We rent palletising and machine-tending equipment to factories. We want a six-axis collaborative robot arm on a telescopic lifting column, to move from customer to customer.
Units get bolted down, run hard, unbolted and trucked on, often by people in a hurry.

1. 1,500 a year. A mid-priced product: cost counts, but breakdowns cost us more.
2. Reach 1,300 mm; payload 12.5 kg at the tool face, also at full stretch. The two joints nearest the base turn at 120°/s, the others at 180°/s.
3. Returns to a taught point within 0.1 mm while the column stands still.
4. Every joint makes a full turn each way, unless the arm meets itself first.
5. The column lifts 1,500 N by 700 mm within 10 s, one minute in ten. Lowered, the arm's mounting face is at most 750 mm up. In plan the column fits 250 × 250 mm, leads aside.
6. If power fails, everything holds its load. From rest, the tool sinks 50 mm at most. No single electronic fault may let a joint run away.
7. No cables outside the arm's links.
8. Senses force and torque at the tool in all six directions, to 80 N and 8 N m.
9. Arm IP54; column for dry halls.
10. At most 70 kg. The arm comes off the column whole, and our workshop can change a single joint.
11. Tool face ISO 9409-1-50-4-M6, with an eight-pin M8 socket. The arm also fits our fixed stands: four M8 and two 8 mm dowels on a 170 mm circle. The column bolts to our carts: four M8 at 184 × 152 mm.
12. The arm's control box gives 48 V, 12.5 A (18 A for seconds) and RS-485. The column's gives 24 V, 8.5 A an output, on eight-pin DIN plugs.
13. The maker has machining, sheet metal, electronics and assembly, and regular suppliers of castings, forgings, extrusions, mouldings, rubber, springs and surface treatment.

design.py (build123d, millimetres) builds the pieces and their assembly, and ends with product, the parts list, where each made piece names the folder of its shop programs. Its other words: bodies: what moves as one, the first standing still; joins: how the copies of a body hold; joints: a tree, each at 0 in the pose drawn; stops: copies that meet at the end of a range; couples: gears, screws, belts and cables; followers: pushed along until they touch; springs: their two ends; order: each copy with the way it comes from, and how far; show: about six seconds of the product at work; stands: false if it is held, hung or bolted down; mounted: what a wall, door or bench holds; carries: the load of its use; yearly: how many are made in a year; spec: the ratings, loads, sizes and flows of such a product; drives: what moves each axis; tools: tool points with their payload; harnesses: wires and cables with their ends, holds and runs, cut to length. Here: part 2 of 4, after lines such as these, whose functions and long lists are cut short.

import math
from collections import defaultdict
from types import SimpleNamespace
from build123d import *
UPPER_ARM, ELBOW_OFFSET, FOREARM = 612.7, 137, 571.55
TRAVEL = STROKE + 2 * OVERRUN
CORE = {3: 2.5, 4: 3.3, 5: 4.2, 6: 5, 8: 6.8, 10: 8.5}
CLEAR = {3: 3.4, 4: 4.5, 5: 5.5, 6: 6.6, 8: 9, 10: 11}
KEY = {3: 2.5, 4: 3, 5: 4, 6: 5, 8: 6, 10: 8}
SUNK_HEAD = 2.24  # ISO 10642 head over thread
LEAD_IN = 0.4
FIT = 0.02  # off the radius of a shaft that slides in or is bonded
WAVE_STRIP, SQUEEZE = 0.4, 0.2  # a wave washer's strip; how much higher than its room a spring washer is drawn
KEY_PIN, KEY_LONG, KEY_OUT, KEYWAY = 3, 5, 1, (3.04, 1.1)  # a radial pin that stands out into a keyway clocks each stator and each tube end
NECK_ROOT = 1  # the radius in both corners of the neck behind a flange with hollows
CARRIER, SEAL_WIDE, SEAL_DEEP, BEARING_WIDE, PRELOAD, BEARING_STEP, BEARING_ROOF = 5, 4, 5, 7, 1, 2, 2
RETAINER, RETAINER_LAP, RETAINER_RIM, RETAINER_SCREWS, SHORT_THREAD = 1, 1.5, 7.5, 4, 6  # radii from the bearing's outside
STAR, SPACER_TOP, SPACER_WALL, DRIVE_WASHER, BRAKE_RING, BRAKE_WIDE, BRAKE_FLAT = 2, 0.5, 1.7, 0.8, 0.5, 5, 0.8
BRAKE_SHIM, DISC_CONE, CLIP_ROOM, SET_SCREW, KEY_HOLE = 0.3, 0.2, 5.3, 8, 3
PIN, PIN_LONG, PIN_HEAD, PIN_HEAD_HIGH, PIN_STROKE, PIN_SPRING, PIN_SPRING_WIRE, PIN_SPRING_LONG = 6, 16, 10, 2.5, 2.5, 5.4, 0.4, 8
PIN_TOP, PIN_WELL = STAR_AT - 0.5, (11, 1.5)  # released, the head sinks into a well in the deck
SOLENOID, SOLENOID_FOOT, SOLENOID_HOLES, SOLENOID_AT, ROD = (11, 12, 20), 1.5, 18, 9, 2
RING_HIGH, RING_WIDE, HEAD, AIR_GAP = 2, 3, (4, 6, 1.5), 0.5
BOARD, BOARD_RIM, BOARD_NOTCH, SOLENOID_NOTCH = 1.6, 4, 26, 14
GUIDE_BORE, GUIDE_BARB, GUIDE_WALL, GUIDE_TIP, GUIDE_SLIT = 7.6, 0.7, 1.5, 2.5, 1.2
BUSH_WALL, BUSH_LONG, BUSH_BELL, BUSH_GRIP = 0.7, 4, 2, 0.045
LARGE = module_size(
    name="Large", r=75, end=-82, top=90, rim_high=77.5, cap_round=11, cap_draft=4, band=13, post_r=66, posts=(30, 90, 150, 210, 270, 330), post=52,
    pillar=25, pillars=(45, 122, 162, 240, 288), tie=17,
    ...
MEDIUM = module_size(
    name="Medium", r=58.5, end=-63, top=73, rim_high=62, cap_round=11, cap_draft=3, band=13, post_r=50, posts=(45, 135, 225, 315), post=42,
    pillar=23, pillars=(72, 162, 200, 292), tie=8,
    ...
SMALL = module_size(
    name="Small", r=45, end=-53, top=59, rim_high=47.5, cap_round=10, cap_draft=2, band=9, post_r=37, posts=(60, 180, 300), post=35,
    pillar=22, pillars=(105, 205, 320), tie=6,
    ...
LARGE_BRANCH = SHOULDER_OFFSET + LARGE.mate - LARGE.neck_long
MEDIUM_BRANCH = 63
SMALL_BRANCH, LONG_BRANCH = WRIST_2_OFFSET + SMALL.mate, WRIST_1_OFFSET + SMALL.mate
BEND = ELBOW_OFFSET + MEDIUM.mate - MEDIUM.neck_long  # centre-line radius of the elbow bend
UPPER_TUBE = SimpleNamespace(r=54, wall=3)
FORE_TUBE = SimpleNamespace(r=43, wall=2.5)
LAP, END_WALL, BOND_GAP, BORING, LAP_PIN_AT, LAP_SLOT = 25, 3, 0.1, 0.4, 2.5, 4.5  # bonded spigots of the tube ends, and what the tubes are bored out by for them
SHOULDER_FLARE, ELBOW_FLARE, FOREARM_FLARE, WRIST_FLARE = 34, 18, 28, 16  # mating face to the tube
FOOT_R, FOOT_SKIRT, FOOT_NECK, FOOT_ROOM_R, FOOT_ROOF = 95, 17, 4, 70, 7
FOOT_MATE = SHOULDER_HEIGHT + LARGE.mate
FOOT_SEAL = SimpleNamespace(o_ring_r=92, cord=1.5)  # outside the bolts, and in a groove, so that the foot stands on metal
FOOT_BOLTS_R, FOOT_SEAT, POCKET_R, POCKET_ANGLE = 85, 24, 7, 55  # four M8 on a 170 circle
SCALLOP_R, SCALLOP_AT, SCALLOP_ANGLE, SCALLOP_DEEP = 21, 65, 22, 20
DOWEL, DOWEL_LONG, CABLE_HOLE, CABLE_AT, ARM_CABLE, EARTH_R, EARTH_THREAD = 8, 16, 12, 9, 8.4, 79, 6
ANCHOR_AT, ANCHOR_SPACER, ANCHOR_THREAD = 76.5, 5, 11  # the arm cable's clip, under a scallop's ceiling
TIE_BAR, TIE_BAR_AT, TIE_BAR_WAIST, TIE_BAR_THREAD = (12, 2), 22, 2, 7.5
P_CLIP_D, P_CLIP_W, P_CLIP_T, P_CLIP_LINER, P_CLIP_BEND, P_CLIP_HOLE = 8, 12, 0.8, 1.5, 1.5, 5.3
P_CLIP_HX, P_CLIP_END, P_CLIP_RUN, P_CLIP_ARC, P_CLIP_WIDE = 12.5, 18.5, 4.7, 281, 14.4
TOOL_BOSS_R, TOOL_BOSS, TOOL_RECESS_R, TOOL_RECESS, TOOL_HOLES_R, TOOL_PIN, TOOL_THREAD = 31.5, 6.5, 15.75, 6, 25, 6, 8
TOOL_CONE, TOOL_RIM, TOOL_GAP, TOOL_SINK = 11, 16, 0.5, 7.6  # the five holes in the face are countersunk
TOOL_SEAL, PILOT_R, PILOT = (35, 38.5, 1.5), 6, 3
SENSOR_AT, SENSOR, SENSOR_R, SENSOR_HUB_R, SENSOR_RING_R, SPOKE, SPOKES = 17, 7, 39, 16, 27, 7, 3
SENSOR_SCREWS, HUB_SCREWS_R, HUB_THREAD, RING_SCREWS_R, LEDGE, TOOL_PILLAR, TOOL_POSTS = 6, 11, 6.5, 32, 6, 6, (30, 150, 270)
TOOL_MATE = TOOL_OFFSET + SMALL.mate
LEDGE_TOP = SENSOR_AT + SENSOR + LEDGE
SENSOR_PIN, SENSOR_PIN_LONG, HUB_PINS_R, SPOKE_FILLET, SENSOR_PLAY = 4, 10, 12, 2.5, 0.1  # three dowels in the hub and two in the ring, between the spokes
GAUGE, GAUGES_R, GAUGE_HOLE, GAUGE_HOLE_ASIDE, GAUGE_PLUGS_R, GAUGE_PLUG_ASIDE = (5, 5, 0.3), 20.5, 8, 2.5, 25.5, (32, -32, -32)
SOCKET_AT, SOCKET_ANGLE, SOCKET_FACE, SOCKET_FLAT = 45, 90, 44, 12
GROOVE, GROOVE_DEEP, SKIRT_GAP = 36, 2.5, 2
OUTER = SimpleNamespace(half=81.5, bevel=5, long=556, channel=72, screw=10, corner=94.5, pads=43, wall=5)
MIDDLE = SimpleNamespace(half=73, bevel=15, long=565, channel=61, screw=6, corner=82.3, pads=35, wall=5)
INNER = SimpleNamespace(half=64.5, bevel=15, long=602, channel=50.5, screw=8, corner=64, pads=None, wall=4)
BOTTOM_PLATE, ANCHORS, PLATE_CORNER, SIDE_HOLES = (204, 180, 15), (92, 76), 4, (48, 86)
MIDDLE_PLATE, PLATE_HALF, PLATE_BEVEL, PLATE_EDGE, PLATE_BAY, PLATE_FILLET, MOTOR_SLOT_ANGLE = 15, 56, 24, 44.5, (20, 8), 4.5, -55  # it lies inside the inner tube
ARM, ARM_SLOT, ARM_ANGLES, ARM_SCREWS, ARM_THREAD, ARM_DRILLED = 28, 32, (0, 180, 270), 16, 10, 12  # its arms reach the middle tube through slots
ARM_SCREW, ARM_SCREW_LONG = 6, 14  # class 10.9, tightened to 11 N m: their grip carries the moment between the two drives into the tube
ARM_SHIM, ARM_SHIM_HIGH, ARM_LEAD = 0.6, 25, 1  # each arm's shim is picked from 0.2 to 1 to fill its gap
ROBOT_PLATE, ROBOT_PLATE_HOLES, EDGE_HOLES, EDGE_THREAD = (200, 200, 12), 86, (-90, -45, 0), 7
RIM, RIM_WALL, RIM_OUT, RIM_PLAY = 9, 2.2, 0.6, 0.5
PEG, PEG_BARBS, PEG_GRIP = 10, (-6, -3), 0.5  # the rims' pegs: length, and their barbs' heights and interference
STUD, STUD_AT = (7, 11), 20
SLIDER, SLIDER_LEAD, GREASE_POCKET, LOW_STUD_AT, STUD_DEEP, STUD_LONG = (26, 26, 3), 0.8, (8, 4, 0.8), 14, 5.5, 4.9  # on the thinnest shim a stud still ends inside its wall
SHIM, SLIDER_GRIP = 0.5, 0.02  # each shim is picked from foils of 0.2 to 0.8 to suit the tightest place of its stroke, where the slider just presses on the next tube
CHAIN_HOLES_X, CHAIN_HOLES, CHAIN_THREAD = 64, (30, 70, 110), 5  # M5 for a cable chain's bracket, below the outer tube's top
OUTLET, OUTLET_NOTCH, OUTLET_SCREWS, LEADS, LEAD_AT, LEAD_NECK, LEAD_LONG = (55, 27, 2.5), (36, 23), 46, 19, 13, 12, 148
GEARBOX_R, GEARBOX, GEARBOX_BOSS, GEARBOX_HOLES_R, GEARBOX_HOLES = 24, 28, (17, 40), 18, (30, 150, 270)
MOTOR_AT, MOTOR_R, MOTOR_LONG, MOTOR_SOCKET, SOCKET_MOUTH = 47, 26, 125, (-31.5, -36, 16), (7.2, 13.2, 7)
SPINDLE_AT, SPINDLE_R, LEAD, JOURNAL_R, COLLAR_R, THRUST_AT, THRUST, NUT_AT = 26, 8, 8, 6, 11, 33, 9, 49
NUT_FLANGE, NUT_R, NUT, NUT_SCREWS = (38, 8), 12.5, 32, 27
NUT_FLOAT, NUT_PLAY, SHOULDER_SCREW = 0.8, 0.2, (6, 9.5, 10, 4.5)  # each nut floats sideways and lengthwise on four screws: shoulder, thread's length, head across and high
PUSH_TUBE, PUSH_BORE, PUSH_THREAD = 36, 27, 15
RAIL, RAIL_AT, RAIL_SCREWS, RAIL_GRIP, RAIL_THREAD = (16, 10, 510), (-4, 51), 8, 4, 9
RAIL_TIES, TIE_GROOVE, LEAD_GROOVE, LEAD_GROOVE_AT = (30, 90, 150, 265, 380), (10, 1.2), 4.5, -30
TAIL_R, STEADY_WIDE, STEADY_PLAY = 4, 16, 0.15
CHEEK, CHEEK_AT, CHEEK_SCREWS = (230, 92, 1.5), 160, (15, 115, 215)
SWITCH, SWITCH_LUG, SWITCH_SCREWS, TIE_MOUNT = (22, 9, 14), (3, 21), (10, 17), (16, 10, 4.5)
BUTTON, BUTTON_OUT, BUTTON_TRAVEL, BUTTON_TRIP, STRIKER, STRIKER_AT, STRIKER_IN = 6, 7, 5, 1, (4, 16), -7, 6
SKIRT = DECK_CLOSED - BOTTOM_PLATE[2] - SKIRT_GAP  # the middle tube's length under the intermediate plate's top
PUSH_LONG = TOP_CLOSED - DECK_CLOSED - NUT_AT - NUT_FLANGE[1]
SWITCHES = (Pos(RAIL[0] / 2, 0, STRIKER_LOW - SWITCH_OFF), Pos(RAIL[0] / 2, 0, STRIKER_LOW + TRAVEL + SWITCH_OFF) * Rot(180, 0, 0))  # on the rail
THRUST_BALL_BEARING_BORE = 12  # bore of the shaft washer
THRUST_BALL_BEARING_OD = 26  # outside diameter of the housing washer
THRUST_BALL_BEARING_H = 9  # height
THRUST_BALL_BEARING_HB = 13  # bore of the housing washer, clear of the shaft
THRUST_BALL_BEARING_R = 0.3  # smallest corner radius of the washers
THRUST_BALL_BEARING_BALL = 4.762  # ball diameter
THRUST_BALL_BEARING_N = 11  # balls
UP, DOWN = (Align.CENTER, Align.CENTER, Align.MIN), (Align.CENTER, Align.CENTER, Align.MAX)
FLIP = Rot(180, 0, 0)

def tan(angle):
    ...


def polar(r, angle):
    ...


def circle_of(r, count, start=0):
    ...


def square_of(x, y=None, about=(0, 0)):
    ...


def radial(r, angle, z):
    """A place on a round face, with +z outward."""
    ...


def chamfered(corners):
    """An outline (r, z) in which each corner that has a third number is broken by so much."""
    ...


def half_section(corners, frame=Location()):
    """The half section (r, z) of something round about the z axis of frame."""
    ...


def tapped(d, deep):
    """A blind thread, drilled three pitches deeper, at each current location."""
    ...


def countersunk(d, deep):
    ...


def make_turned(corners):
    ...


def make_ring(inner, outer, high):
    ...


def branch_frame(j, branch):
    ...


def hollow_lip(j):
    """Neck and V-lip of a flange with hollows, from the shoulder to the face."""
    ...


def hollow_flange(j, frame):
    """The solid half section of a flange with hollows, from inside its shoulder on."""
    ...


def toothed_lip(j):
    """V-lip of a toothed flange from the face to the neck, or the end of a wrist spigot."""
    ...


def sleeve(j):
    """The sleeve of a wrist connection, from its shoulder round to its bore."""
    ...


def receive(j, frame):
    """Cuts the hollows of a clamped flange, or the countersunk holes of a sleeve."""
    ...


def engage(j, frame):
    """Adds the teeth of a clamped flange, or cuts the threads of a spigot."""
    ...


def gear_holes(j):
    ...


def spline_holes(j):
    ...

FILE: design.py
def cable_guide_outside(j):
    r, low = j.guide_r, -BOARD - 1.2
    with BuildPart() as guide:
        revolve(half_section([(0, low), (r - 0.3, low), (r + GUIDE_BARB, -BOARD - 0.3), (r + GUIDE_BARB, -BOARD), (r, -BOARD), (r, 0),
                              (r + GUIDE_WALL, 0), (r + GUIDE_WALL - 0.1, GUIDE_WALL), (0, GUIDE_WALL)]), Axis.Z)
        with BuildSketch(Plane.XY.offset(GUIDE_WALL)):
            with Locations((GUIDE_BORE / 2 + 1.8, 0)):
                RectangleRounded(3, 4, 1)
        extrude(amount=j.tie + GUIDE_TIP - GUIDE_WALL, taper=1)
        Box(GUIDE_SLIT, 2 * r, -2 * low, align=(Align.CENTER, Align.MAX, Align.CENTER), mode=Mode.SUBTRACT)
    return guide.part


def cable_guide_bore():
    return make_turned([(0, -2 * BOARD), (GUIDE_BORE / 2 + 0.2, -2 * BOARD), (GUIDE_BORE / 2, GUIDE_WALL), (0, GUIDE_WALL)])


def make_cable_guide(j):
    """Soft slit grommet, buttoned into the board's middle; the wires are tied to its post, clear of the cable tube's edge."""
    with BuildPart() as guide:
        add(cable_guide_outside(j))
        add(cable_guide_bore(), mode=Mode.SUBTRACT)
    return guide.part


def cable_bush_outside(j):
    pressed, flange = j.tube_bore_r + BUSH_GRIP, j.tube_bore_r + BUSH_BELL
    return make_turned([(0, -BUSH_BELL), (flange, -BUSH_BELL), (flange, 0), (pressed, 0), (pressed, BUSH_LONG - 1), (pressed - 0.2, BUSH_LONG), (0, BUSH_LONG)])


def cable_bush_bore(j):
    bore = j.tube_bore_r - BUSH_WALL
    with BuildPart() as bell:
        with BuildSketch(Plane.XZ):
            with BuildLine():
                Polyline((bore, 0), (bore - 0.05, BUSH_LONG), (0, BUSH_LONG), (0, -BUSH_BELL), (bore + BUSH_BELL, -BUSH_BELL))
                RadiusArc((bore + BUSH_BELL, -BUSH_BELL), (bore, 0), BUSH_BELL)
            make_face()
        revolve(axis=Axis.Z)
    return bell.part


def make_cable_bush(j):
    """A bell mouth in the cable tube's lower end keeps the twisting wires off the steel edge."""
    with BuildPart() as bush:
        add(cable_bush_outside(j))
        add(cable_bush_bore(j), mode=Mode.SUBTRACT)
    return bush.part


# ================================================================ links
def tube_end_outside(j, tube, flare):
    """Outer corners of a tube end from the band's edge to its bonded spigot, and the flare's blend (start, end, radius) if it has one."""
    edge, drop = j.band - j.neck_long, j.r - tube.r
    if drop < 10:
        return [(j.r, edge), (j.r, edge + 1.5), (tube.r, flare - 1)], None
    radius = 10
    knee, run = edge + 1.5 + drop, radius * tan(22.5)
    start, end = (tube.r + run / math.sqrt(2), knee - run / math.sqrt(2)), (tube.r, knee + run)
    return [(j.r, edge), (j.r, edge + 1.5), start, end], (start, end, radius)


def tube_socket(tube):
    return tube.r - tube.wall + BORING


def tube_end_bore(tube):
    return tube_socket(tube) - BOND_GAP - END_WALL


def lap_pin(tube, flare):
    """The outer end of the pin that clocks a tube end."""
    return radial(tube_socket(tube) + KEY_OUT, 0, flare + LAP_PIN_AT)


def tube_end_section(j, tube, flare):
    edge, bore = j.band - j.neck_long, tube_end_bore(tube)
    spigot = bore + END_WALL
    mouth = j.bore_r if j.clamped else j.lip_r - 5.5
    throat = [(bore, edge + 4 + abs(mouth - bore)), (mouth, edge + 4)]
    return [(mouth, 0), *toothed_lip(j), (j.neck_r - FIT * (not j.clamped), edge), *tube_end_outside(j, tube, flare)[0], (tube.r, flare), (spigot, flare),
            (spigot, flare + LAP, 1), (bore, flare + LAP, 0.5), *throat]


def make_tube_end(j, tube, flare):
    """Flared end with its flange, bonded into a link tube; its pin enters the tube's slot."""
    corners, blend = chamfered(tube_end_section(j, tube, flare)), tube_end_outside(j, tube, flare)[1]
    with BuildPart() as end:
        with BuildSketch(Plane.XZ):
            with BuildLine():
                for a, b in zip(corners, corners[1:] + corners[:1]):
                    RadiusArc(a, b, blend[2]) if blend and a == blend[0] else Line(a, b)
            make_face()
        revolve(axis=Axis.Z)
        engage(j, Location())
        with Locations(lap_pin(tube, flare)):
            Cylinder(KEY_PIN / 2, KEY_LONG, align=DOWN, mode=Mode.SUBTRACT)
    return end.part


UPPER_TUBE.long = UPPER_ARM - LARGE_BRANCH - LARGE.neck_long - SHOULDER_FLARE - MEDIUM_BRANCH - MEDIUM.neck_long - ELBOW_FLARE
FORE_TUBE.long = FOREARM - BEND - MEDIUM.neck_long - FOREARM_FLARE - SMALL_BRANCH - WRIST_FLARE


def link_tube_section(tube):
    bore, socket, deep = tube.r - tube.wall, tube_socket(tube), LAP + 1
    return [(socket, 0, 0.3), (tube.r, 0), (tube.r, tube.long), (socket, tube.long, 0.3), (socket, tube.long - deep), (bore, tube.long - deep), (bore, deep), (socket, deep)]


def make_link_tube(tube):
    """A short slot in each end, where the bond has already taken the load, clocks the two joints"""
    with BuildPart() as piece:
        revolve(half_section(link_tube_section(tube)), Axis.Z)
        with Locations((0, 0, 0), (0, 0, tube.long)):
            Box(tube_socket(tube) + KEYWAY[1], KEYWAY[0], 2 * LAP_SLOT, align=(Align.MIN, Align.CENTER, Align.CENTER), mode=Mode.SUBTRACT)
    return piece.part


BEND_ENDS = (Pos(0, 0, BEND + MEDIUM.neck_long), branch_frame(MEDIUM, BEND))


def bend_body(r):
    with BuildPart() as body:
        with BuildSketch(Plane.XY.offset(BEND)):
            Circle(r)
        revolve(axis=Axis((BEND, 0, BEND), (0, -1, 0)), revolution_arc=90)
    return body.part


def bend_hollow():
    """The cored room between the bend's two flanges"""
    with BuildPart() as hollow:
        add(bend_body(MEDIUM.r - MEDIUM.wall))
        for plane in (Plane.XY, Plane.YZ):
            split(bisect_by=plane.offset(BEND - MEDIUM.end_wall), keep=Keep.BOTTOM)
    return hollow.part


def make_elbow_bend():
    """A cored gravity die casting with machined flanges."""
    j = MEDIUM
    with BuildPart() as bend:
        add(bend_body(j.r))
        add(bend_hollow(), mode=Mode.SUBTRACT)
        for frame in BEND_ENDS:
            revolve(hollow_flange(j, frame), frame.z_axis)
            with Locations(frame):
                Cylinder(j.throat_r, j.neck_long + j.end_wall + 1, align=DOWN, mode=Mode.SUBTRACT)
            receive(j, frame)
    return bend.part


def foot_section():
    j = LARGE
    shoulder = FOOT_MATE - j.neck_long
    return [(FOOT_ROOM_R + 3, 0), (FOOT_R, 0, 0.5), (FOOT_R, FOOT_SKIRT), (j.r, shoulder - FOOT_NECK), (j.r, shoulder), *[(r, z + FOOT_MATE) for r, z in hollow_lip(j)],
            (j.throat_r, FOOT_MATE), (j.throat_r, shoulder - FOOT_ROOF, 1), (FOOT_ROOM_R, shoulder - FOOT_ROOF)]


def foot_profile():
    """The foot's half section, with both ends of the cone blended and the neck's corners rounded."""
    with BuildSketch() as profile:
        Polygon(*chamfered(foot_section()), align=None)
        fillet([profile.vertices().sort_by_distance((*corner, 0))[0] for corner in foot_section()[2:4]], 20)
        fillet([profile.vertices().sort_by_distance((*corner, 0))[0] for corner in foot_section()[5:7]], NECK_ROOT)
    return profile.sketch


def make_foot():
    with BuildPart() as foot:
        revolve(Plane.XZ * foot_profile(), Axis.Z)
        with BuildSketch(Plane.XY.offset(FOOT_SEAT)):  # V-shaped pockets for the bolts
            with PolarLocations(FOOT_BOLTS_R, 4, 45):
                Circle(POCKET_R)
                x, y = polar(POCKET_R, 90 + POCKET_ANGLE)
                Polygon((x, y), (x, -y), (x + 20, -y - 20 * tan(POCKET_ANGLE)), (x + 20, y + 20 * tan(POCKET_ANGLE)), align=None)
        extrude(amount=FOOT_MATE, mode=Mode.SUBTRACT)
        with BuildSketch():  # scallops between the bosses of bolts and dowels
            with Locations([polar(SCALLOP_AT, a + side * SCALLOP_ANGLE) for a in (0, 180) for side in (1, -1)]):
                Circle(SCALLOP_R)
            for a in (90, 270):
                SlotArc(Edge.make_circle(SCALLOP_AT, start_angle=a - SCALLOP_ANGLE, end_angle=a + SCALLOP_ANGLE), 2 * SCALLOP_R)
        extrude(amount=SCALLOP_DEEP, dir=(0, 0, 1), mode=Mode.SUBTRACT)
        with PolarLocations(FOOT_BOLTS_R, 4, 45):
            Cylinder(CLEAR[8] / 2, FOOT_SEAT, align=UP, mode=Mode.SUBTRACT)
        with PolarLocations(FOOT_BOLTS_R, 2):
            Cylinder(DOWEL / 2 + FIT, DOWEL_LONG / 2 + 2, align=UP, mode=Mode.SUBTRACT)
        with Locations(Pos(0, 0, CABLE_AT) * Rot(90, 0, 0)):
            Cylinder(CABLE_HOLE / 2, FOOT_R + 1, align=UP, mode=Mode.SUBTRACT)
        with Locations(EARTH, SCREEN):
            tapped(4, EARTH_THREAD)
        with Locations(TIE_BAR_ENDS):
            tapped(4, TIE_BAR_THREAD)
        with Locations(ANCHOR):
            tapped(5, ANCHOR_THREAD)
        r, cord = FOOT_SEAL.o_ring_r, FOOT_SEAL.cord
        add(make_ring(r - 0.7 * cord, r + 0.7 * cord, 0.8 * cord), mode=Mode.SUBTRACT)
        receive(LARGE, Pos(0, 0, FOOT_MATE))
    return foot.part


def make_tie_bar():
    """Spans the foot, and anchors the base joint's wires at its waist, so that the arm lifts off the column as a unit"""
    with BuildPart() as bar:
        with BuildSketch():
            SlotCenterToCenter(2 * EARTH_R, TIE_BAR[0])
            with GridLocations(2 * EARTH_R, 0, 2, 1):
                Circle(CLEAR[4] / 2, mode=Mode.SUBTRACT)
            with Locations((TIE_BAR_AT, 0)), GridLocations(0, TIE_BAR[0], 1, 2):
                Circle(TIE_BAR_WAIST, mode=Mode.SUBTRACT)
        extrude(amount=TIE_BAR[1])
    return bar.part


EARTH, SCREEN, *TIE_BAR_ENDS = (Pos(*polar(EARTH_R, a), SCALLOP_DEEP) * FLIP for a in (270 + SCALLOP_ANGLE, 270 - SCALLOP_ANGLE, SCALLOP_ANGLE, 180 + SCALLOP_ANGLE))
ANCHOR = Pos(-P_CLIP_HX, -ANCHOR_AT, SCALLOP_DEEP) * Rot(0, 180, 0)


# ================================================================ tool end
def tool_housing_section():
    j, low, ledge = SMALL, TOOL_RIM + TOOL_GAP, SENSOR_AT + SENSOR
    return [(SENSOR_R, low, LEAD_IN), (j.r, low, 0.5), (j.r, TOOL_MATE, 0.3), *[(r, z + TOOL_MATE, *rest) for r, z, *rest in sleeve(j)],
            (j.bore_r, LEDGE_TOP), (SENSOR_RING_R, LEDGE_TOP, LEAD_IN), (SENSOR_RING_R, ledge), (SENSOR_R, ledge)]


SOCKET = Rot(0, 0, SOCKET_ANGLE) * Pos(SOCKET_FACE, 0, SOCKET_AT) * Rot(0, 90, 0)
HUB_PINS, RING_PINS = circle_of(HUB_PINS_R, SPOKES, SOCKET_ANGLE), circle_of(RING_SCREWS_R, SPOKES, SOCKET_ANGLE)[:2]


def make_tool_housing():
    with BuildPart() as housing:
        revolve(half_section(tool_housing_section()), Axis.Z)
        receive(SMALL, Pos(0, 0, TOOL_MATE))
        with Locations([(x, y, LEDGE_TOP) for x, y in circle_of(RING_SCREWS_R, SENSOR_SCREWS)]):
            Cylinder(CLEAR[4] / 2, LEDGE, align=DOWN, mode=Mode.SUBTRACT)
        with Locations([(*polar(RING_SCREWS_R, a), LEDGE_TOP) for a in TOOL_POSTS]):
            Cylinder(1.5, LEDGE, align=DOWN, mode=Mode.SUBTRACT)
        with Locations([(x, y, LEDGE_TOP) for x, y in RING_PINS]):
            Cylinder(SENSOR_PIN / 2 + FIT / 2, LEDGE, align=DOWN, mode=Mode.SUBTRACT)
        with Locations(SOCKET):  # M8 x 1 for the tool socket, on a milled flat
            Cylinder(4, 9, align=DOWN, mode=Mode.SUBTRACT)
            Box(SOCKET_FLAT, SMALL.r, 2, align=UP, mode=Mode.SUBTRACT)
    return housing.part


def sensor_windows():
    with BuildSketch() as windows:
        Circle(SENSOR_RING_R)
        Circle(SENSOR_HUB_R, mode=Mode.SUBTRACT)
        with PolarLocations(SENSOR_RING_R, SPOKES, 30):
            Rectangle(2 * SENSOR_HUB_R, SPOKE, mode=Mode.SUBTRACT)
        fillet([v for v in windows.vertices() if abs(v.Y) > 0.01], SPOKE_FILLET)
    return windows.sketch


def make_force_sensor():
    """A hub on three short spokes, whose shear is even along them. Bridges of 45 degree grids on their flanks read thrust and tilt, those on their tops side force and torque."""
    with BuildPart() as sensor:
        Cylinder(SENSOR_R - SENSOR_PLAY, SENSOR, align=UP)
        extrude(sensor_windows(), SENSOR, dir=(0, 0, 1), mode=Mode.SUBTRACT)
        Hole(PILOT_R)
        with PolarLocations(RING_SCREWS_R, SENSOR_SCREWS):
            Hole(2)
        with PolarLocations(HUB_SCREWS_R, SENSOR_SCREWS):
            Hole(CLEAR[4] / 2)
        with Locations(*HUB_PINS, *RING_PINS):
            Hole(SENSOR_PIN / 2)
    return sensor.part


def tool_flange_section():
    return [(0, TOOL_RECESS), (TOOL_RECESS_R, TOOL_RECESS), (TOOL_RECESS_R, 0, 0.5), (TOOL_BOSS_R, 0, 0.8), (TOOL_BOSS_R, TOOL_BOSS), (SMALL.r - 8, TOOL_BOSS),
            (SMALL.r, TOOL_CONE), (SMALL.r, TOOL_RIM, 0.5), (SENSOR_HUB_R, TOOL_RIM), (SENSOR_HUB_R, SENSOR_AT),
            (PILOT_R - FIT, SENSOR_AT), (PILOT_R - FIT, SENSOR_AT + PILOT, LEAD_IN), (0, SENSOR_AT + PILOT)]


def make_tool_flange():
    with BuildPart() as flange:
        revolve(half_section(tool_flange_section()), Axis.Z)
        with Locations([Pos(x, y) * FLIP for x, y in circle_of(TOOL_HOLES_R, 4, 45)]):
            tapped(6, TOOL_THREAD)
        with Locations(polar(TOOL_HOLES_R, SOCKET_ANGLE)):
            Cylinder(TOOL_PIN / 2, TOOL_PIN, align=UP, mode=Mode.SUBTRACT)
        with Locations(*circle_of(TOOL_HOLES_R, 4, 45), polar(TOOL_HOLES_R, SOCKET_ANGLE)):
            Cone(TOOL_SINK / 2, 0, TOOL_SINK / 2, align=UP, mode=Mode.SUBTRACT)
        with Locations([(x, y, SENSOR_AT) for x, y in circle_of(HUB_SCREWS_R, SENSOR_SCREWS)]):
            tapped(4, HUB_THREAD)
        with Locations([(x, y, SENSOR_AT) for x, y in HUB_PINS]):
            Cylinder(SENSOR_PIN / 2 + FIT / 2, SENSOR_PIN_LONG / 2 + 1, align=DOWN, mode=Mode.SUBTRACT)
    return flange.part


def make_tool_board():
    with BuildPart() as board:
        with BuildSketch():
            Circle(RING_SCREWS_R + BOARD_RIM)
            with Locations([polar(RING_SCREWS_R, a) for a in TOOL_POSTS]):
                Circle(1.6, mode=Mode.SUBTRACT)
            with Locations([Rot(0, 0, a) * Pos(GAUGES_R, GAUGE_HOLE_ASIDE) for a in TOOL_POSTS]):  # the gauges' wires come up through these
                Circle(GAUGE_HOLE / 2, mode=Mode.SUBTRACT)
        extrude(amount=BOARD)
    return board.part

# ================================================================ column
def column_outline(tube, out=0.0, corner=None):
    """A tube's outline, moved out by so much: a square with a groove in each face and bevelled corners, these at "corner" from the middle if given."""
    half, lean = tube.half + out, out * tan(22.5)
    bevel = 2 * half - corner * math.sqrt(2) if corner else tube.bevel + out - lean
    mouth, floor = GROOVE / 2 - lean, GROOVE / 2 - GROOVE_DEEP - lean
    side = [(half, bevel - half), (half, -mouth), (half - GROOVE_DEEP, -floor), (half - GROOVE_DEEP, floor), (half, mouth), (half, half - bevel)]
    return [(x * c - y * s, x * s + y * c) for c, s in ((1, 0), (0, 1), (-1, 0), (0, -1)) for x, y in side]


def slider_places(half, pads, z):
    """Two places on each of four faces, with +z outward and y upright."""
    return [Rot(0, 0, a) * Pos(x, -half, z) * Rot(90, 0, 0) for a in (0, 90, 180, 270) for x in (-pads, pads)]


def stud_rows(tube):
    """Across and height of the holes for a tube's sliders: those that guide the next tube, and those that run in the one before."""
    around = {id(MIDDLE): OUTER, id(INNER): MIDDLE}.get(id(tube))
    return ([(tube.pads, tube.long - STUD_AT)] if tube.pads else []) + ([(around.pads, LOW_STUD_AT)] if around else [])


def chain_holes():
    return [Pos(CHAIN_HOLES_X, -OUTER.half, OUTER.long - z) * Rot(90, 0, 0) for z in CHAIN_HOLES]


def outlet_threads():
    return [Pos(-OUTER.half, y, z) * Rot(0, -90, 0) for y, z, _ in outlet_holes()[2:]]


def notches(tube):
    """Face, width and height of each notch in a tube's lower end: for the leads, and for the intermediate plate's arms."""
    return [(a, ARM_SLOT, SKIRT + 5) for a in ARM_ANGLES] if tube is INNER else [(180, *OUTLET_NOTCH)]


def arm_screws(r, z):
    return [radial(r, a, z) * Pos(0, y) for a in ARM_ANGLES for y in (-ARM_SCREWS / 2, ARM_SCREWS / 2)]


def make_column_tube(tube):
    with BuildPart() as piece:
        with BuildSketch():
            Polygon(*column_outline(tube), align=None)
            Polygon(*column_outline(tube, -tube.wall, tube.corner), align=None, mode=Mode.SUBTRACT)
            with Locations(square_of(tube.channel)):  # extruded screw channels
                Circle(CORE[tube.screw] / 2, mode=Mode.SUBTRACT)
        extrude(amount=tube.long)
        if tube is MIDDLE:
            with Locations(arm_screws(tube.half - GROOVE_DEEP, SKIRT - MIDDLE_PLATE / 2)):
                countersunk(ARM_SCREW, tube.wall)
        else:
            with Locations([Pos(x, y, tube.long) if tube is INNER else Pos(x, y) * FLIP for x, y in square_of(tube.channel)]):
                Cylinder(tube.screw / 2, 3 * tube.screw, align=DOWN, mode=Mode.SUBTRACT)
        for pads, z in stud_rows(tube):
            with BuildSketch(*slider_places(tube.half, pads, z)):
                SlotOverall(STUD[1], STUD[0], rotation=90)
            extrude(amount=-STUD_DEEP, mode=Mode.SUBTRACT)
        for angle, wide, high in notches(tube):
            with BuildSketch(radial(tube.half, angle, 0)):
                RectangleRounded(2 * high, wide, 4)
            extrude(amount=-tube.wall - GROOVE_DEEP, mode=Mode.SUBTRACT)
        if tube is OUTER:
            with Locations(chain_holes()):
                tapped(5, CHAIN_THREAD)
            with Locations(outlet_threads()):
                Cylinder(1.5, tube.wall, align=DOWN, mode=Mode.SUBTRACT)
    return piece.part


def rim_outside(tube):
    with BuildPart() as outside:
        with BuildSketch():
            Polygon(*column_outline(tube, RIM_OUT), align=None)
        with BuildSketch(Plane.XY.offset(RIM)):
            Polygon(*column_outline(tube, RIM_OUT - RIM * tan(2)), align=None)
        loft(ruled=True)
    return outside.part


def rim_room(tube, guided):
    with BuildPart() as room:
        with BuildSketch():
            Polygon(*column_outline(tube, RIM_OUT - RIM_WALL), align=None)
        with BuildSketch(Plane.XY.offset(RIM - RIM_WALL)):
            Polygon(*column_outline(tube, RIM_OUT - RIM_WALL - RIM * tan(2)), align=None)
        loft(ruled=True)
        with BuildSketch():
            Polygon(*column_outline(guided, RIM_PLAY), align=None)
        extrude(amount=RIM)
    return room.part


def rim_pegs(tube):
    """Hollow pegs with a tapered tip, two ring barbs and a shoulder."""
    r, high = CORE[tube.screw] / 2 + 2 * FIT, RIM - RIM_WALL
    barbs = [corner for z in PEG_BARBS for corner in ((r, z - 1.5), (r + PEG_GRIP / 2, z - 0.3), (r + PEG_GRIP / 2, z), (r, z + 0.3))]
    with BuildPart() as peg:
        revolve(half_section([(r - 1.4, -PEG), (r - 0.4, -PEG), *barbs, (r, 0), (r + 0.3, 0), (r + 0.45, high), (r - 1.6, high)]), Axis.Z)
    with BuildPart() as pegs:
        with Locations(square_of(tube.channel)):
            add(peg.part)
    return pegs.part


def make_rim(tube, guided):
    """Black frame of stiff elastomer on a tube's top; four pegs grip in the screw channels."""
    with BuildPart() as rim:
        add(rim_outside(tube))
        add(rim_room(tube, guided), mode=Mode.SUBTRACT)
        add(rim_pegs(tube))
    return rim.part


SLIDER_FACE = -SLIDER[2] - SLIDER_GRIP


def slider_pockets():
    """Pockets in the sliding face, filled with PTFE grease; the middle one cores out the stud."""
    with BuildPart() as pockets:
        with BuildSketch(Plane.XY.offset(SLIDER_FACE)):
            with GridLocations(SLIDER[0] / 2, SLIDER[1] / 2 + 2, 2, 2):
                RectangleRounded(*GREASE_POCKET[:2], 1)
        extrude(amount=GREASE_POCKET[2], taper=2)
        with BuildSketch(Plane.XY.offset(SLIDER_FACE)):
            SlotOverall(STUD[1] - 3.6, STUD[0] - 3.6, rotation=90)
        extrude(amount=SLIDER[2] + STUD_LONG - 2, taper=1)
    return pockets.part


def slider_outside():
    with BuildPart() as slider:
        for far, taper in ((0, 1), (SLIDER_FACE, 45)):
            with BuildSketch(Plane.XY.offset(SLIDER_FACE + SLIDER_LEAD)):
                RectangleRounded(*SLIDER[:2], 2)
            extrude(amount=far - SLIDER_FACE - SLIDER_LEAD, taper=taper)
        with BuildSketch():
            SlotOverall(STUD[1] + 0.07, STUD[0] + 0.07, rotation=90)
        extrude(amount=STUD_LONG, taper=0.6)
    return slider.part


def make_slider_shim():
    with BuildPart() as shim:
        with BuildSketch():
            RectangleRounded(*SLIDER[:2], 2)
            SlotOverall(STUD[1] + 0.2, STUD[0] + 0.2, rotation=90, mode=Mode.SUBTRACT)
        extrude(amount=SHIM)
    return shim.part


def make_slider():
    with BuildPart() as slider:
        add(slider_outside())
        add(slider_pockets(), mode=Mode.SUBTRACT)
    return slider.part


def outlet_holes():
    """(x, y, diameter) of the holes for the leads and the screws."""
    return [(side * LEADS / 2, LEAD_AT, LEAD_NECK) for side in (1, -1)] + [(side * OUTLET_SCREWS / 2, LEAD_AT, CLEAR[3]) for side in (1, -1)]


def outlet_blank():
    with BuildPart() as plate:
        with BuildSketch():
            RectangleRounded(*OUTLET[:2], 2, align=(Align.CENTER, Align.MIN))
        extrude(amount=OUTLET[2])
    return plate.part


def make_outlet_plate():
    with BuildPart() as plate:
        add(outlet_blank())
        for x, y, d in outlet_holes():
            with Locations((x, y)):
                Hole(d / 2)
    return plate.part


def drive_holes(side):
    """Screws of a gear motor (M5) and of its switch rail (M3); side is 1 for the lower drive and -1 for the upper."""
    motor = [(side * (SPINDLE_AT + x), side * (SPINDLE_AT + y)) for x, y in (polar(GEARBOX_HOLES_R, a) for a in GEARBOX_HOLES)]
    return motor, [(side * RAIL_AT[0] + x, side * RAIL_AT[1]) for x in (-RAIL_SCREWS / 2, RAIL_SCREWS / 2)]


def rail_screw_seats(places, thick):
    with Locations([(x, y, 0) for x, y in places]):
        Cylinder(CLEAR[3] / 2, thick, align=UP, mode=Mode.SUBTRACT)
        Cylinder(head_of(3) / 2 + 0.25, thick - RAIL_GRIP, align=UP, mode=Mode.SUBTRACT)


def bracket_holes():
    return square_of(*SIDE_HOLES)[::3] + square_of(ANCHORS[0], ANCHORS[1] / 2)


def make_bottom_plate():
    long, wide, thick = BOTTOM_PLATE
    motor, rail = drive_holes(1)
    with BuildPart() as plate:
        with BuildSketch():
            RectangleRounded(long, wide, PLATE_CORNER)
        extrude(amount=thick)
        with Locations(square_of(*ANCHORS)):
            Hole(CLEAR[8] / 2)
        with Locations(bracket_holes()):  # M6
            Hole(3)
        with Locations([Pos(x, y) * FLIP for x, y in square_of(OUTER.channel)]):
            countersunk(OUTER.screw, thick)
        with Locations([Pos(x, y) * FLIP for x, y in motor]):
            countersunk(5, thick)
        rail_screw_seats(rail, thick)
    return plate.part


ARM_END = MIDDLE.half - GROOVE_DEEP - MIDDLE.wall - ARM_SHIM


def make_arm_shim():
    """Pushed up by its tail between an arm and the middle tube, so that the screws don't draw the wall in"""
    with BuildPart() as shim:
        with BuildSketch():
            with Locations(((ARM_SHIM_HIGH - MIDDLE_PLATE) / 2, 0)):
                RectangleRounded(ARM_SHIM_HIGH, ARM, 2)
            with GridLocations(0, ARM_SCREWS, 1, 2):
                Circle(CLEAR[ARM_SCREW] / 2, mode=Mode.SUBTRACT)
        extrude(amount=ARM_SHIM)
    return shim.part


def make_intermediate_plate():
    """The lower nut lifts it; it carries the upper drive, and the middle tube by three arms"""
    motor, rail = drive_holes(-1)
    with BuildPart() as plate:
        with BuildSketch() as outline:
            Rectangle(2 * PLATE_HALF, 2 * PLATE_HALF)
            chamfer(outline.vertices(), PLATE_BEVEL)
            with Locations([Rot(0, 0, a) for a in ARM_ANGLES]):
                Rectangle(ARM_END, ARM, align=(Align.MIN, Align.CENTER))
            fillet([v for v in outline.vertices() if abs(min(abs(v.X), abs(v.Y)) - ARM / 2) < FIT and max(abs(v.X), abs(v.Y)) < ARM_END - FIT], PLATE_FILLET)
            with Locations((RAIL_AT[0], PLATE_EDGE)):  # the lower rail passes this edge, and the upper drive's wires the bay in it
                Rectangle(4 * PLATE_HALF, PLATE_HALF, align=(Align.CENTER, Align.MIN), mode=Mode.SUBTRACT)
                RectangleRounded(PLATE_BAY[0], 2 * PLATE_BAY[1], PLATE_FILLET, mode=Mode.SUBTRACT)
            with Locations(Pos(SPINDLE_AT, SPINDLE_AT - MOTOR_AT) * Rot(0, 0, MOTOR_SLOT_ANGLE) * Pos(MOTOR_R, 0)):  # the lower motor stands through it
                SlotCenterToCenter(2 * MOTOR_R, 2 * MOTOR_R + 2, mode=Mode.SUBTRACT)
        extrude(amount=MIDDLE_PLATE)
        chamfer([edge for edge in plate.edges().group_by(Axis.Z)[-1] if max(abs(edge.center().X), abs(edge.center().Y)) > ARM_END - FIT], ARM_LEAD)
        with Locations((SPINDLE_AT, SPINDLE_AT)):
            Hole(PUSH_BORE / 2)
            with Locations(square_of(NUT_SCREWS / 2)):
                Hole(2.5)
        with Locations(arm_screws(ARM_END, MIDDLE_PLATE / 2)):
            Cylinder(ARM_SCREW / 2, ARM_THREAD, align=DOWN, mode=Mode.SUBTRACT)
            Cylinder(CORE[ARM_SCREW] / 2, ARM_DRILLED, align=DOWN, mode=Mode.SUBTRACT)
        with Locations([Pos(x, y) * FLIP for x, y in motor]):
            countersunk(5, MIDDLE_PLATE)
        rail_screw_seats(rail, MIDDLE_PLATE)
    return plate.part


def edge_holes():
    return [Pos(x, -ROBOT_PLATE[1] / 2, ROBOT_PLATE[2] / 2) * Rot(90, 0, 0) for x in EDGE_HOLES]


def make_robot_plate():
    long, wide, thick = ROBOT_PLATE
    with BuildPart() as plate:
        with BuildSketch():
            RectangleRounded(long, wide, PLATE_CORNER / 2)
        extrude(amount=thick)
        with PolarLocations(FOOT_BOLTS_R, 4, 45):
            Hole(4)
        with PolarLocations(FOOT_BOLTS_R, 2):
            Hole(DOWEL / 2)
        with Locations(square_of(ROBOT_PLATE_HOLES)):
            Hole(3)
        with Locations([(x, y, thick) for x, y in square_of(INNER.channel)]):
            countersunk(INNER.screw, thick)
        with Locations([(x, y, thick) for x, y in square_of(NUT_SCREWS / 2, about=(-SPINDLE_AT, -SPINDLE_AT))]):
            countersunk(5, thick)
        with Locations(edge_holes()):  # for the arm cable's bracket
            tapped(5, EDGE_THREAD)
    return plate.part


def make_push_tube():
    """Extrusion with four screw channels, from the upper nut to the robot plate"""
    with BuildPart() as tube:
        with BuildSketch():
            RectangleRounded(PUSH_TUBE, PUSH_TUBE, 4)
            Circle(PUSH_BORE / 2, mode=Mode.SUBTRACT)
            with Locations(square_of(NUT_SCREWS / 2)):
                Circle(CORE[5] / 2, mode=Mode.SUBTRACT)
        extrude(amount=PUSH_LONG)
        with Locations([(x, y, z) for x, y in square_of(NUT_SCREWS / 2) for z in (0, PUSH_LONG)]):
            Cylinder(2.5, 2 * PUSH_THREAD, mode=Mode.SUBTRACT)
    return tube.part


def rail_end_holes():
    return [Pos(x, 0) * end for end in (FLIP, Pos(0, 0, RAIL[2])) for x in (-RAIL_SCREWS / 2, RAIL_SCREWS / 2)]


def switch_holes(heights, out=0):
    return [switch * radial(out, 0, z) for switch in SWITCHES for z in heights]


def rail_grooves():
    """Height and depth of each groove, for the cable ties and for the switches' leads."""
    return sorted([(z, TIE_GROOVE[1]) for z in RAIL_TIES] + [(one.position.Z, LEAD_GROOVE) for one in switch_holes([LEAD_GROOVE_AT])])


def make_switch_rail():
    """Carries a drive's two end switches and its wires, and the upper one the duct's cheeks. Its ends are milled square, and ties and leads lie in grooves in its back"""
    with BuildPart() as rail:
        Box(*RAIL, align=UP)
        with Locations(rail_end_holes()):
            tapped(3, RAIL_THREAD)
        with Locations(switch_holes(SWITCH_SCREWS)):
            tapped(3, SHORT_THREAD)
        for z, deep in rail_grooves():
            with Locations((0, RAIL[1] / 2, z)):
                Box(RAIL[0], 2 * deep, TIE_GROOVE[0], mode=Mode.SUBTRACT)
        with Locations([radial(0, 0, CHEEK_AT + z) for z in CHEEK_SCREWS]):
            Hole(1.5)
    return rail.part


def make_rail_steady(forked):
    """Holds a rail's top in line with its drive: the lower one by an eye on the lead screw's tail, the upper one by a fork on the push tube"""
    (x, y), (wide, thick, _) = (SPINDLE_AT - v for v in RAIL_AT), RAIL
    with BuildPart() as steady:
        with BuildSketch() as outline:
            with Locations((-wide / 2, thick / 2)):
                Rectangle(x + wide / 2, thick / 2 - y + PUSH_TUBE / 2 + thick if forked else thick, align=(Align.MIN, Align.MAX))
            with Locations((x, y)):
                if forked:
                    Rectangle(PUSH_TUBE + 4 * STEADY_PLAY, PUSH_TUBE + 4 * STEADY_PLAY, mode=Mode.SUBTRACT)
                else:
                    with Locations((0, thick / 2 - y)):
                        Rectangle(STEADY_WIDE, (thick + STEADY_WIDE) / 2 - y, align=(Align.CENTER, Align.MAX))
            chamfer(outline.vertices().sort_by(Axis((0, 0, 0), (1, 1, 0)))[-1], thick / 2)
            fillet(outline.vertices(), 1.5)
            with Locations((x, y)):
                Circle(TAIL_R + STEADY_PLAY, mode=Mode.SUBTRACT)
            with GridLocations(RAIL_SCREWS, 0, 2, 1):
                Circle(CLEAR[3] / 2, mode=Mode.SUBTRACT)
        extrude(amount=RAIL_GRIP)
    return steady.part


def make_duct_cheek():
    """The upper drive's wires roll between two of these, away from both lead screws"""
    with BuildPart() as cheek:
        with BuildSketch():
            with Locations((0, -RAIL[1] / 2)):
                RectangleRounded(*CHEEK[:2], 5, align=(Align.MIN, Align.MIN))
            with Locations([(x, 0) for x in CHEEK_SCREWS]):
                Circle(CLEAR[3] / 2, mode=Mode.SUBTRACT)
        extrude(amount=CHEEK[2])
    return cheek.part


# ================================================================ bought parts
def head_of(d):
    return 1.5 * d + 1


def hex_socket(across, top, deep):
    with BuildSketch(Plane.XY.offset(top)) as socket:
        RegularPolygon(across / 2, 6, major_radius=False)
    extrude(socket.sketch, -deep, mode=Mode.SUBTRACT)


def make_cap_screw(d, long):
    with BuildPart() as screw:
        revolve(half_section([(0, -long), (d / 2, -long, d / 8), (d / 2, 0), (head_of(d) / 2, 0), (head_of(d) / 2, d, d / 10), (0, d)]), Axis.Z)
        hex_socket(KEY[d], d, 0.55 * d)
    return screw.part


def make_sunk_screw(d, long):
    with BuildPart() as screw:
        revolve(half_section([(0, -long), (d / 2, -long, d / 10), (d / 2, (1 - SUNK_HEAD) * d / 2), (SUNK_HEAD * d / 2, 0), (0, 0)]), Axis.Z)
        hex_socket(0.8 * KEY[d], 0, 0.45 * d)
    return screw.part


def make_button_screw(long):
    with BuildPart() as screw:
        with BuildSketch(Plane.XZ):
            with BuildLine():
                Polyline((1.2, 1.65), (0, 1.65), (0, -long), (1.5, -long), (1.5, 0), (2.85, 0), (2.85, 0.25))
                RadiusArc((2.85, 0.25), (1.2, 1.65), -3)
            make_face()
        revolve(axis=Axis.Z)
        hex_socket(2, 1.65, 1.1)
    return screw.part


def make_set_screw(long):
    with BuildPart() as screw:
        revolve(half_section([(0, -long), (1.5, -long, LEAD_IN), (1.5, 0), (0, 0)]), Axis.Z)
        hex_socket(1.5, 0, 1.5)
    return screw.part


def make_standoff(long):
    with BuildPart() as standoff:
        with BuildSketch():
            RegularPolygon(2.75, 6, major_radius=False, rotation=30)
        extrude(amount=long)
        Cylinder(1.5, 6, align=DOWN)
        with Locations((0, 0, long)):
            Cylinder(1.5, min(7, long - 1.5), align=DOWN, mode=Mode.SUBTRACT)
    return standoff.part


def make_shoulder_screw():
    shoulder, thread, head, high = SHOULDER_SCREW
    long = NUT_FLANGE[1]
    with BuildPart() as screw:
        revolve(half_section([(0, -long - thread), (2.5, -long - thread, 0.5), (2.5, -long), (shoulder / 2, -long), (shoulder / 2, 0), (head / 2, 0), (head / 2, high, 0.5), (0, high)]), Axis.Z)
        hex_socket(3, high, 2.5)
    return screw.part


def make_dowel(d, long):
    return make_turned([(0, 0), (d / 2, 0, d / 10), (d / 2, long, d / 10), (0, long)])


def make_flexspline(j):
    """The thin hat of the strain wave gear; its brim is screwed to the housing."""
    hat, brim, low = j.pitch_r - 0.1, j.o_ring_r - 2, j.seat - j.brim
    with BuildPart() as spline:
        revolve(half_section([(hat - 0.6, j.face + 1), (hat, j.face + 1), (hat, low + 0.3), (brim, low + 0.3), (brim, low), (j.gear_r - FIT, low), (j.gear_r - FIT, j.seat, 0.5),
                              (j.o_ring_r + 0.7 * j.cord, j.seat), (j.o_ring_r + 0.7 * j.cord, j.seat - 0.8 * j.cord), (j.o_ring_r - 0.7 * j.cord, j.seat - 0.8 * j.cord),
                              (j.o_ring_r - 0.7 * j.cord, j.seat), (brim, j.seat), (brim, low + 0.9), (hat - 0.6, low + 0.9)]), Axis.Z)
        with Locations(gear_holes(j)):
            Hole(CLEAR[j.screw] / 2)
    return spline.part


def make_circular_spline(j):
    with BuildPart() as spline:
        revolve(half_section([(j.pitch_r, j.face), (j.spline_r - FIT, j.face, LEAD_IN), (j.spline_r - FIT, j.race - 1), (j.pitch_r, j.race - 1)]), Axis.Z)
        with Locations(spline_holes(j)):
            Hole(CLEAR[j.screw] / 2)
    return spline.part


def make_wave_generator(j):
    """Oval cam in its flexible ball bearing, drawn round"""
    rim, top = j.pitch_r - 0.75, j.face + j.spline_high
    with BuildPart() as cam:
        revolve(half_section([(0, j.face), (j.journal_r + 1.8, j.face), (j.journal_r + 1.8, j.face + 2), (rim, j.face + 2, 0.5), (rim, top - 1, 0.5), (rim - 6, top - 1),
                              (rim - 6, top - 4), (j.land_r + 2, top - 4), (j.land_r + 2, top), (0, top)]), Axis.Z)
        with BuildSketch(Plane.XY.offset(j.face)):
            Circle(j.cam_r)
            Rectangle(3 * j.cam_r, 2 * (j.flat_r + FIT), mode=Mode.INTERSECT)
        extrude(amount=j.spline_high, mode=Mode.SUBTRACT)
        with Locations((0, 0, top)):
            Cylinder(j.cam_r, 1.5, align=DOWN, mode=Mode.SUBTRACT)
    return cam.part


def roller_track(j, play):
    """The crossed rollers, drawn as one ring of their square section"""
    middle, half, r = j.race + j.race_high / 2, j.screw - 1, j.spline_r + play
    return [(r, middle - half), (r + half, middle), (r, middle + half)]


def make_main_bearing_outer(j):
    top = j.race + j.race_high
    with BuildPart() as ring:
        revolve(half_section([(j.spline_r, j.race), (j.gear_r - FIT, j.race), (j.gear_r - FIT, top), (j.spline_r, top), *roller_track(j, 0)[::-1]]), Axis.Z)
        with Locations(gear_holes(j)):
            Hole(CLEAR[j.screw] / 2)
    return ring.part


def make_main_bearing_inner(j):
    low, top, play = j.race - 1, j.race + j.race_high - 1, -0.05
    with BuildPart() as ring:
        revolve(half_section([(j.pitch_r + 1, low), (j.spline_r + play, low), *roller_track(j, play), (j.spline_r + play, top), (j.pitch_r + 1, top)]), Axis.Z)
        with Locations([(x, y, low) for x, y in spline_holes(j)]):
            Cylinder(j.screw / 2, 3 * j.screw, align=UP, mode=Mode.SUBTRACT)
    return ring.part


def make_o_ring(j):
    with BuildPart() as ring:
        Torus(j.o_ring_r, j.cord / 2)
    return ring.part


def make_stator(j):
    with BuildPart() as stack:
        revolve(half_section([(j.gap_r, 0), (j.stator_r - FIT, 0), (j.stator_r - FIT, j.stack, LEAD_IN), (j.gap_r, j.stack)]), Axis.Z)
        with PolarLocations(j.gap_r, 18):  # slot mouths
            Box(2.4, 1.2, j.stack, align=UP, mode=Mode.SUBTRACT)
        with Locations((j.stator_r, 0)):
            Box(2 * KEYWAY[1], KEYWAY[0], j.stack, align=UP, mode=Mode.SUBTRACT)
    return stack.part


def make_windings(j):
    inner, outer = j.gap_r + 1.3, j.stator_r - 2
    with BuildPart() as windings:
        for root, tip in ((0, -j.coil), (j.stack, j.stack + j.coil)):
            revolve(half_section([(inner, root), (outer, root), (outer, tip, 1.2), (inner, tip, 1.2)]), Axis.Z)
            with Locations((0, 0, tip)):
                with PolarLocations((inner + outer) / 2, 18, 10):  # between the coils
                    Box(outer - inner + 2, 1, 1.5 * j.coil, mode=Mode.SUBTRACT)
    return windings.part


def make_rotor(j):
    with BuildPart() as rotor:
        revolve(half_section([(j.rotor_r, -2, LEAD_IN), (j.gap_r - 0.6, -2), (j.gap_r - 0.6, j.stack + 2), (j.rotor_r, j.stack + 2)]), Axis.Z)
        with PolarLocations(j.gap_r - 0.6, 16):  # between the magnets
            Box(4, 0.5, 4 * j.stack, mode=Mode.SUBTRACT)
    return rotor.part


def raceway(r, wide):
    middle, deep = wide / 2, round(wide / 12, 1)
    return [(r, 0), (r, middle - 2 * deep), (r - deep, middle - deep), (r - deep, middle + deep), (r, middle + 2 * deep), (r, wide)]


def make_bearing_inner(r, ring=1.9, wide=BEARING_WIDE):
    return make_turned([(r, 0, 0.3), *raceway(r + ring, wide), (r, wide, 0.3)])


def make_bearing_outer(r, outside_r, ring=1.9, wide=BEARING_WIDE):
    """With the balls and both seals"""
    return make_turned([(outside_r, 0, 0.3), (outside_r, wide, 0.3), *raceway(r + ring + 0.05, wide)[::-1]])


def make_wave_washer(inner, outer, room):
    """Three waves, drawn as one"""
    rise = room + SQUEEZE - WAVE_STRIP
    with BuildPart() as washer:
        with BuildSketch(Plane.XZ):
            with BuildLine():
                for z in (0, WAVE_STRIP):
                    ThreePointArc((-outer - 0.05, z), (0, z + rise), (outer + 0.05, z))
                for x in (-outer - 0.05, outer + 0.05):
                    Line((x, 0), (x, WAVE_STRIP))
            make_face()
        extrude(amount=outer + 1, both=True)
        add(make_ring(inner, outer, 2 * room), mode=Mode.INTERSECT)
    return washer.part


def make_preload_spring(j):
    return make_wave_washer(j.bearing_r - BEARING_STEP - 0.5, j.bearing_r - 0.5, PRELOAD)


def make_lip_seal(j):
    lip, outer = j.land_r, j.land_r + SEAL_DEEP
    return make_turned([(lip, 0.6), (lip + 1.2, 0.2), (lip + 1.8, SEAL_WIDE - 1), (outer - 1.2, SEAL_WIDE - 1), (outer - 1.2, 0), (outer, 0), (outer, SEAL_WIDE, LEAD_IN),
                        (lip + 0.8, SEAL_WIDE), (lip, 1.2)])


def make_circlip(j):
    with BuildPart() as clip:
        with BuildSketch():
            with Locations((-0.5, 0)):
                Circle(j.clip_r + 2.4)
            with Locations((j.clip_r + 2, 2.6), (j.clip_r + 2, -2.6)):
                Circle(2.1)
                Circle(1, mode=Mode.SUBTRACT)
            Circle(j.clip_r, mode=Mode.SUBTRACT)
            Rectangle(j.r, 1.4, align=(Align.MIN, Align.CENTER), mode=Mode.SUBTRACT)
        extrude(amount=j.clip)
    return clip.part


def make_friction_ring(j):
    return make_ring(j.journal_r + 0.1, j.journal_r + BRAKE_WIDE, BRAKE_RING)


def make_disc_spring(j):
    """Pressed by half of its cone, where its force hardly changes with wear."""
    bore, rise = j.journal_r + 0.25, DISC_CONE + SQUEEZE
    return make_turned([(bore, 0), (j.disc_r, rise), (j.disc_r, rise + j.disc), (bore, j.disc)])


def make_encoder_ring(r):
    return make_turned([(r, 0, 0.3), (r + RING_WIDE, 0), (r + RING_WIDE, RING_HIGH), (r, RING_HIGH)])


def make_block(long, wide, high):
    with BuildPart() as block:
        Box(long, wide, high, align=UP)
    return block.part


def make_solenoid():
    """Open frame with its coil and a foot for two screws."""
    deep, wide, high = SOLENOID
    with BuildPart() as frame:
        with BuildSketch():
            SlotCenterToCenter(SOLENOID_HOLES, 6, rotation=90)
            with GridLocations(0, SOLENOID_HOLES, 1, 2):
                Circle(CLEAR[3] / 2, mode=Mode.SUBTRACT)
        extrude(amount=SOLENOID_FOOT)
        Box(deep, wide, high, align=UP)
        with Locations((0, 0, high / 2)):
            Box(deep, wide - 2, high - 2 * SOLENOID_FOOT, mode=Mode.SUBTRACT)
            Cylinder(wide / 2 - 1.2, high)
        Hole(ROD / 2 + 0.05)
        with Locations((0, 0, 6)):  # the plunger's core travels in here
            Cylinder(2.05, 9 + PIN_STROKE, align=UP, mode=Mode.SUBTRACT)
    return frame.part


def make_plunger():
    low, high = PIN_TOP - SOLENOID_AT, SOLENOID[2] + 1
    return make_turned([(0, low), (ROD / 2, low), (ROD / 2, 6), (2, 6), (2, 15), (ROD / 2, 15), (ROD / 2, high), (0, high)])


def make_tool_socket():
    """M8 panel socket with eight pins, IEC 61076-2-104."""
    with BuildPart() as socket:
        revolve(half_section([(0, -8), (4, -8), (4, 0), (5.5, 0), (5.5, 2.5, 0.4), (4, 2.5), (4, 9, 0.4), (3, 9), (3, 3), (0, 3)]), Axis.Z)
        with Locations([(x, y, 3) for x, y in circle_of(1.8, 7) + [(0, 0)]]):
            Cylinder(0.3, 4.5, align=UP)
    return socket.part


def make_grommet():
    wall, bore, neck = FOOT_R - SCALLOP_AT - SCALLOP_R + 0.4, 0.9 * ARM_CABLE / 2, CABLE_HOLE / 2
    return make_turned([(bore, -wall - 1.5), (neck, -wall - 1.5), (neck + 0.8, -wall), (neck, -wall), (neck, 0), (neck + 1, 0), (neck + 1, 1.5, 0.6), (bore, 1.5)])


def make_p_clip_band():
    r, b = P_CLIP_D / 2 + P_CLIP_LINER + P_CLIP_T / 2, P_CLIP_BEND + P_CLIP_T / 2  # to the middle of the band: the loop, the upper leg's bend
    zl, zu = r + P_CLIP_T / 2, 1.5 * P_CLIP_T + 0.2
    fall = math.degrees(math.asin((zl - zu - b) / (r + b)))
    xb = polar(r + b, fall)[0]
    with BuildPart() as band:
        with BuildLine(Plane.XZ) as path:
            Line((P_CLIP_END, P_CLIP_T / 2), (0, P_CLIP_T / 2))
            CenterArc((0, zl), r, -90, -270 - fall)
            CenterArc((xb, zu + b), b, 180 - fall, 90 + fall)
            Line((xb, zu), (P_CLIP_END, zu))
        with BuildSketch(Plane(origin=(P_CLIP_END, 0, P_CLIP_T / 2), x_dir=(0, 1, 0), z_dir=(-1, 0, 0))):
            Rectangle(P_CLIP_W, P_CLIP_T)
        sweep(path=path.line)
        with Locations((P_CLIP_HX, 0)):
            Cylinder(P_CLIP_HOLE / 2, 10, mode=Mode.SUBTRACT)
        fillet(band.edges().filter_by(Axis.Z).group_by(Axis.X)[-1], 0.4 * P_CLIP_W)
    return band.part


def make_p_clip_liner():
    with BuildPart() as liner:
        with BuildSketch(Plane.YZ) as channel:  # a channel that grips the band's edges
            with Locations((0, P_CLIP_LINER / 2)):
                Rectangle(P_CLIP_WIDE, 2 * P_CLIP_T + P_CLIP_LINER)
            with Locations((0, P_CLIP_T / 2)):
                Rectangle(P_CLIP_W + 0.1, P_CLIP_T + 0.1, mode=Mode.SUBTRACT)
            with Locations((0, -0.5)):
                Rectangle(P_CLIP_W - 4, 1.2, mode=Mode.SUBTRACT)
        extrude(amount=P_CLIP_RUN)
        revolve(channel.sketch, axis=Axis((0, 0, P_CLIP_D / 2 + P_CLIP_LINER + P_CLIP_T), (0, 1, 0)), revolution_arc=P_CLIP_ARC)
        split(bisect_by=Plane.XY)
    return liner.part


def make_gear_motor():
    """Two spur stages and a brake spring under the spindle; the motor stands beside it, and its socket on a lug."""
    x, y, high = MOTOR_SOCKET
    with BuildPart() as motor:
        with BuildSketch():
            with Locations((0, -MOTOR_AT / 2)):
                SlotCenterToCenter(MOTOR_AT, 2 * GEARBOX_R, rotation=90)
        extrude(amount=GEARBOX)
        Cylinder(*GEARBOX_BOSS, align=UP)
        with Locations((0, -MOTOR_AT)):
            Cylinder(MOTOR_R, GEARBOX + MOTOR_LONG, align=UP)
        chamfer(motor.edges().sort_by(Axis.Z)[-1], 2)
        with Locations((x + 2, y)):
            Box(SOCKET_MOUTH[0] + 7, SOCKET_MOUTH[1] + 3, high, align=UP)
        with Locations(MOTOR_SOCKET):
            Box(*SOCKET_MOUTH, align=DOWN, mode=Mode.SUBTRACT)
        with Locations((0, 0, THRUST_AT)):
            Cylinder(THRUST_BALL_BEARING_OD / 2 + 0.5, GEARBOX, align=UP, mode=Mode.SUBTRACT)
        with Locations((0, 0, GEARBOX_BOSS[1] / 2)):
            Cylinder(15.1, 10.2, mode=Mode.SUBTRACT)
        Hole(9.05)
        with Locations([polar(GEARBOX_HOLES_R, a) for a in GEARBOX_HOLES]):
            Cylinder(2.5, 12, align=UP, mode=Mode.SUBTRACT)
    return motor.part


def make_output_wheel():
    with BuildPart() as wheel:
        revolve(half_section([(2.75, 8), (9, 8), (9, 15), (15, 15), (15, 25), (9, 25), (9, THRUST_AT - 1), (2.75, THRUST_AT - 1)]), Axis.Z)
        with BuildSketch(Plane.XY.offset(12)):
            Circle(JOURNAL_R + FIT)
            Rectangle(3 * JOURNAL_R, 10 + 2 * FIT, mode=Mode.INTERSECT)
        extrude(amount=GEARBOX, mode=Mode.SUBTRACT)
    return wheel.part


def thrust_ball_bearing_helper(bore, outside):
    with BuildPart() as washer:
        Cylinder(outside / 2, (THRUST_BALL_BEARING_H - 0.55 * THRUST_BALL_BEARING_BALL) / 2, align=(Align.CENTER, Align.CENTER, Align.MIN))
        Cylinder(bore / 2, THRUST_BALL_BEARING_H, mode=Mode.SUBTRACT)
        fillet(washer.edges().filter_by(GeomType.CIRCLE).group_by(Axis.Z)[0], THRUST_BALL_BEARING_R)
        with Locations((0, 0, THRUST_BALL_BEARING_H / 2 + 0.02 * THRUST_BALL_BEARING_BALL - 0.02)):
            Torus((THRUST_BALL_BEARING_BORE + THRUST_BALL_BEARING_OD) / 4, 0.52 * THRUST_BALL_BEARING_BALL, mode=Mode.SUBTRACT)  # the groove that the balls run in
    return washer.part


def make_thrust_ball_bearing_housing_washer():
    return thrust_ball_bearing_helper(THRUST_BALL_BEARING_HB, THRUST_BALL_BEARING_OD)

def make_thrust_ball_bearing_balls():
    with BuildPart() as balls:
        Cylinder((THRUST_BALL_BEARING_BORE + THRUST_BALL_BEARING_OD) / 4 + 0.58 * THRUST_BALL_BEARING_BALL, 0.35 * THRUST_BALL_BEARING_BALL)  # the cage
        Cylinder((THRUST_BALL_BEARING_BORE + THRUST_BALL_BEARING_OD) / 4 - 0.58 * THRUST_BALL_BEARING_BALL, THRUST_BALL_BEARING_H, mode=Mode.SUBTRACT)
        with PolarLocations((THRUST_BALL_BEARING_BORE + THRUST_BALL_BEARING_OD) / 4, THRUST_BALL_BEARING_N):
            Sphere(THRUST_BALL_BEARING_BALL / 2)
    return Pos(0, 0, THRUST_BALL_BEARING_H / 2) * balls.part


def make_thrust_ball_bearing_shaft_washer():
    return Location((0, 0, THRUST_BALL_BEARING_H), (180, 0, 0)) * thrust_ball_bearing_helper(THRUST_BALL_BEARING_BORE, THRUST_BALL_BEARING_OD - 0.2)


def make_spindle():
    """Lead screw with a flatted journal, a thrust collar, a stop ring and a plain tail."""
    collar, stop, tip = THRUST_AT + THRUST, NUT_AT + NUT + TRAVEL, RAIL[2] + 2 * RAIL_GRIP
    with BuildPart() as spindle:
        revolve(half_section([(0, 26), (2.5, 26), (2.5, 12), (JOURNAL_R, 12), (JOURNAL_R, collar), (COLLAR_R, collar), (COLLAR_R, NUT_AT), (SPINDLE_R, NUT_AT),
                              (SPINDLE_R, stop), (COLLAR_R, stop), (COLLAR_R, stop + 6, 1), (TAIL_R, stop + 6), (TAIL_R, tip, 1), (0, tip)]), Axis.Z)
        with Locations((0, 6), (0, -6)):
            Box(2 * JOURNAL_R, 2, THRUST_AT - 0.5, align=UP, mode=Mode.SUBTRACT)
    return spindle.part


STRIKER_SEAT = Pos(STRIKER_AT, NUT_FLANGE[0] / 2 - STRIKER_IN, NUT_FLANGE[1] / 2) * Rot(-90, 0, 0)
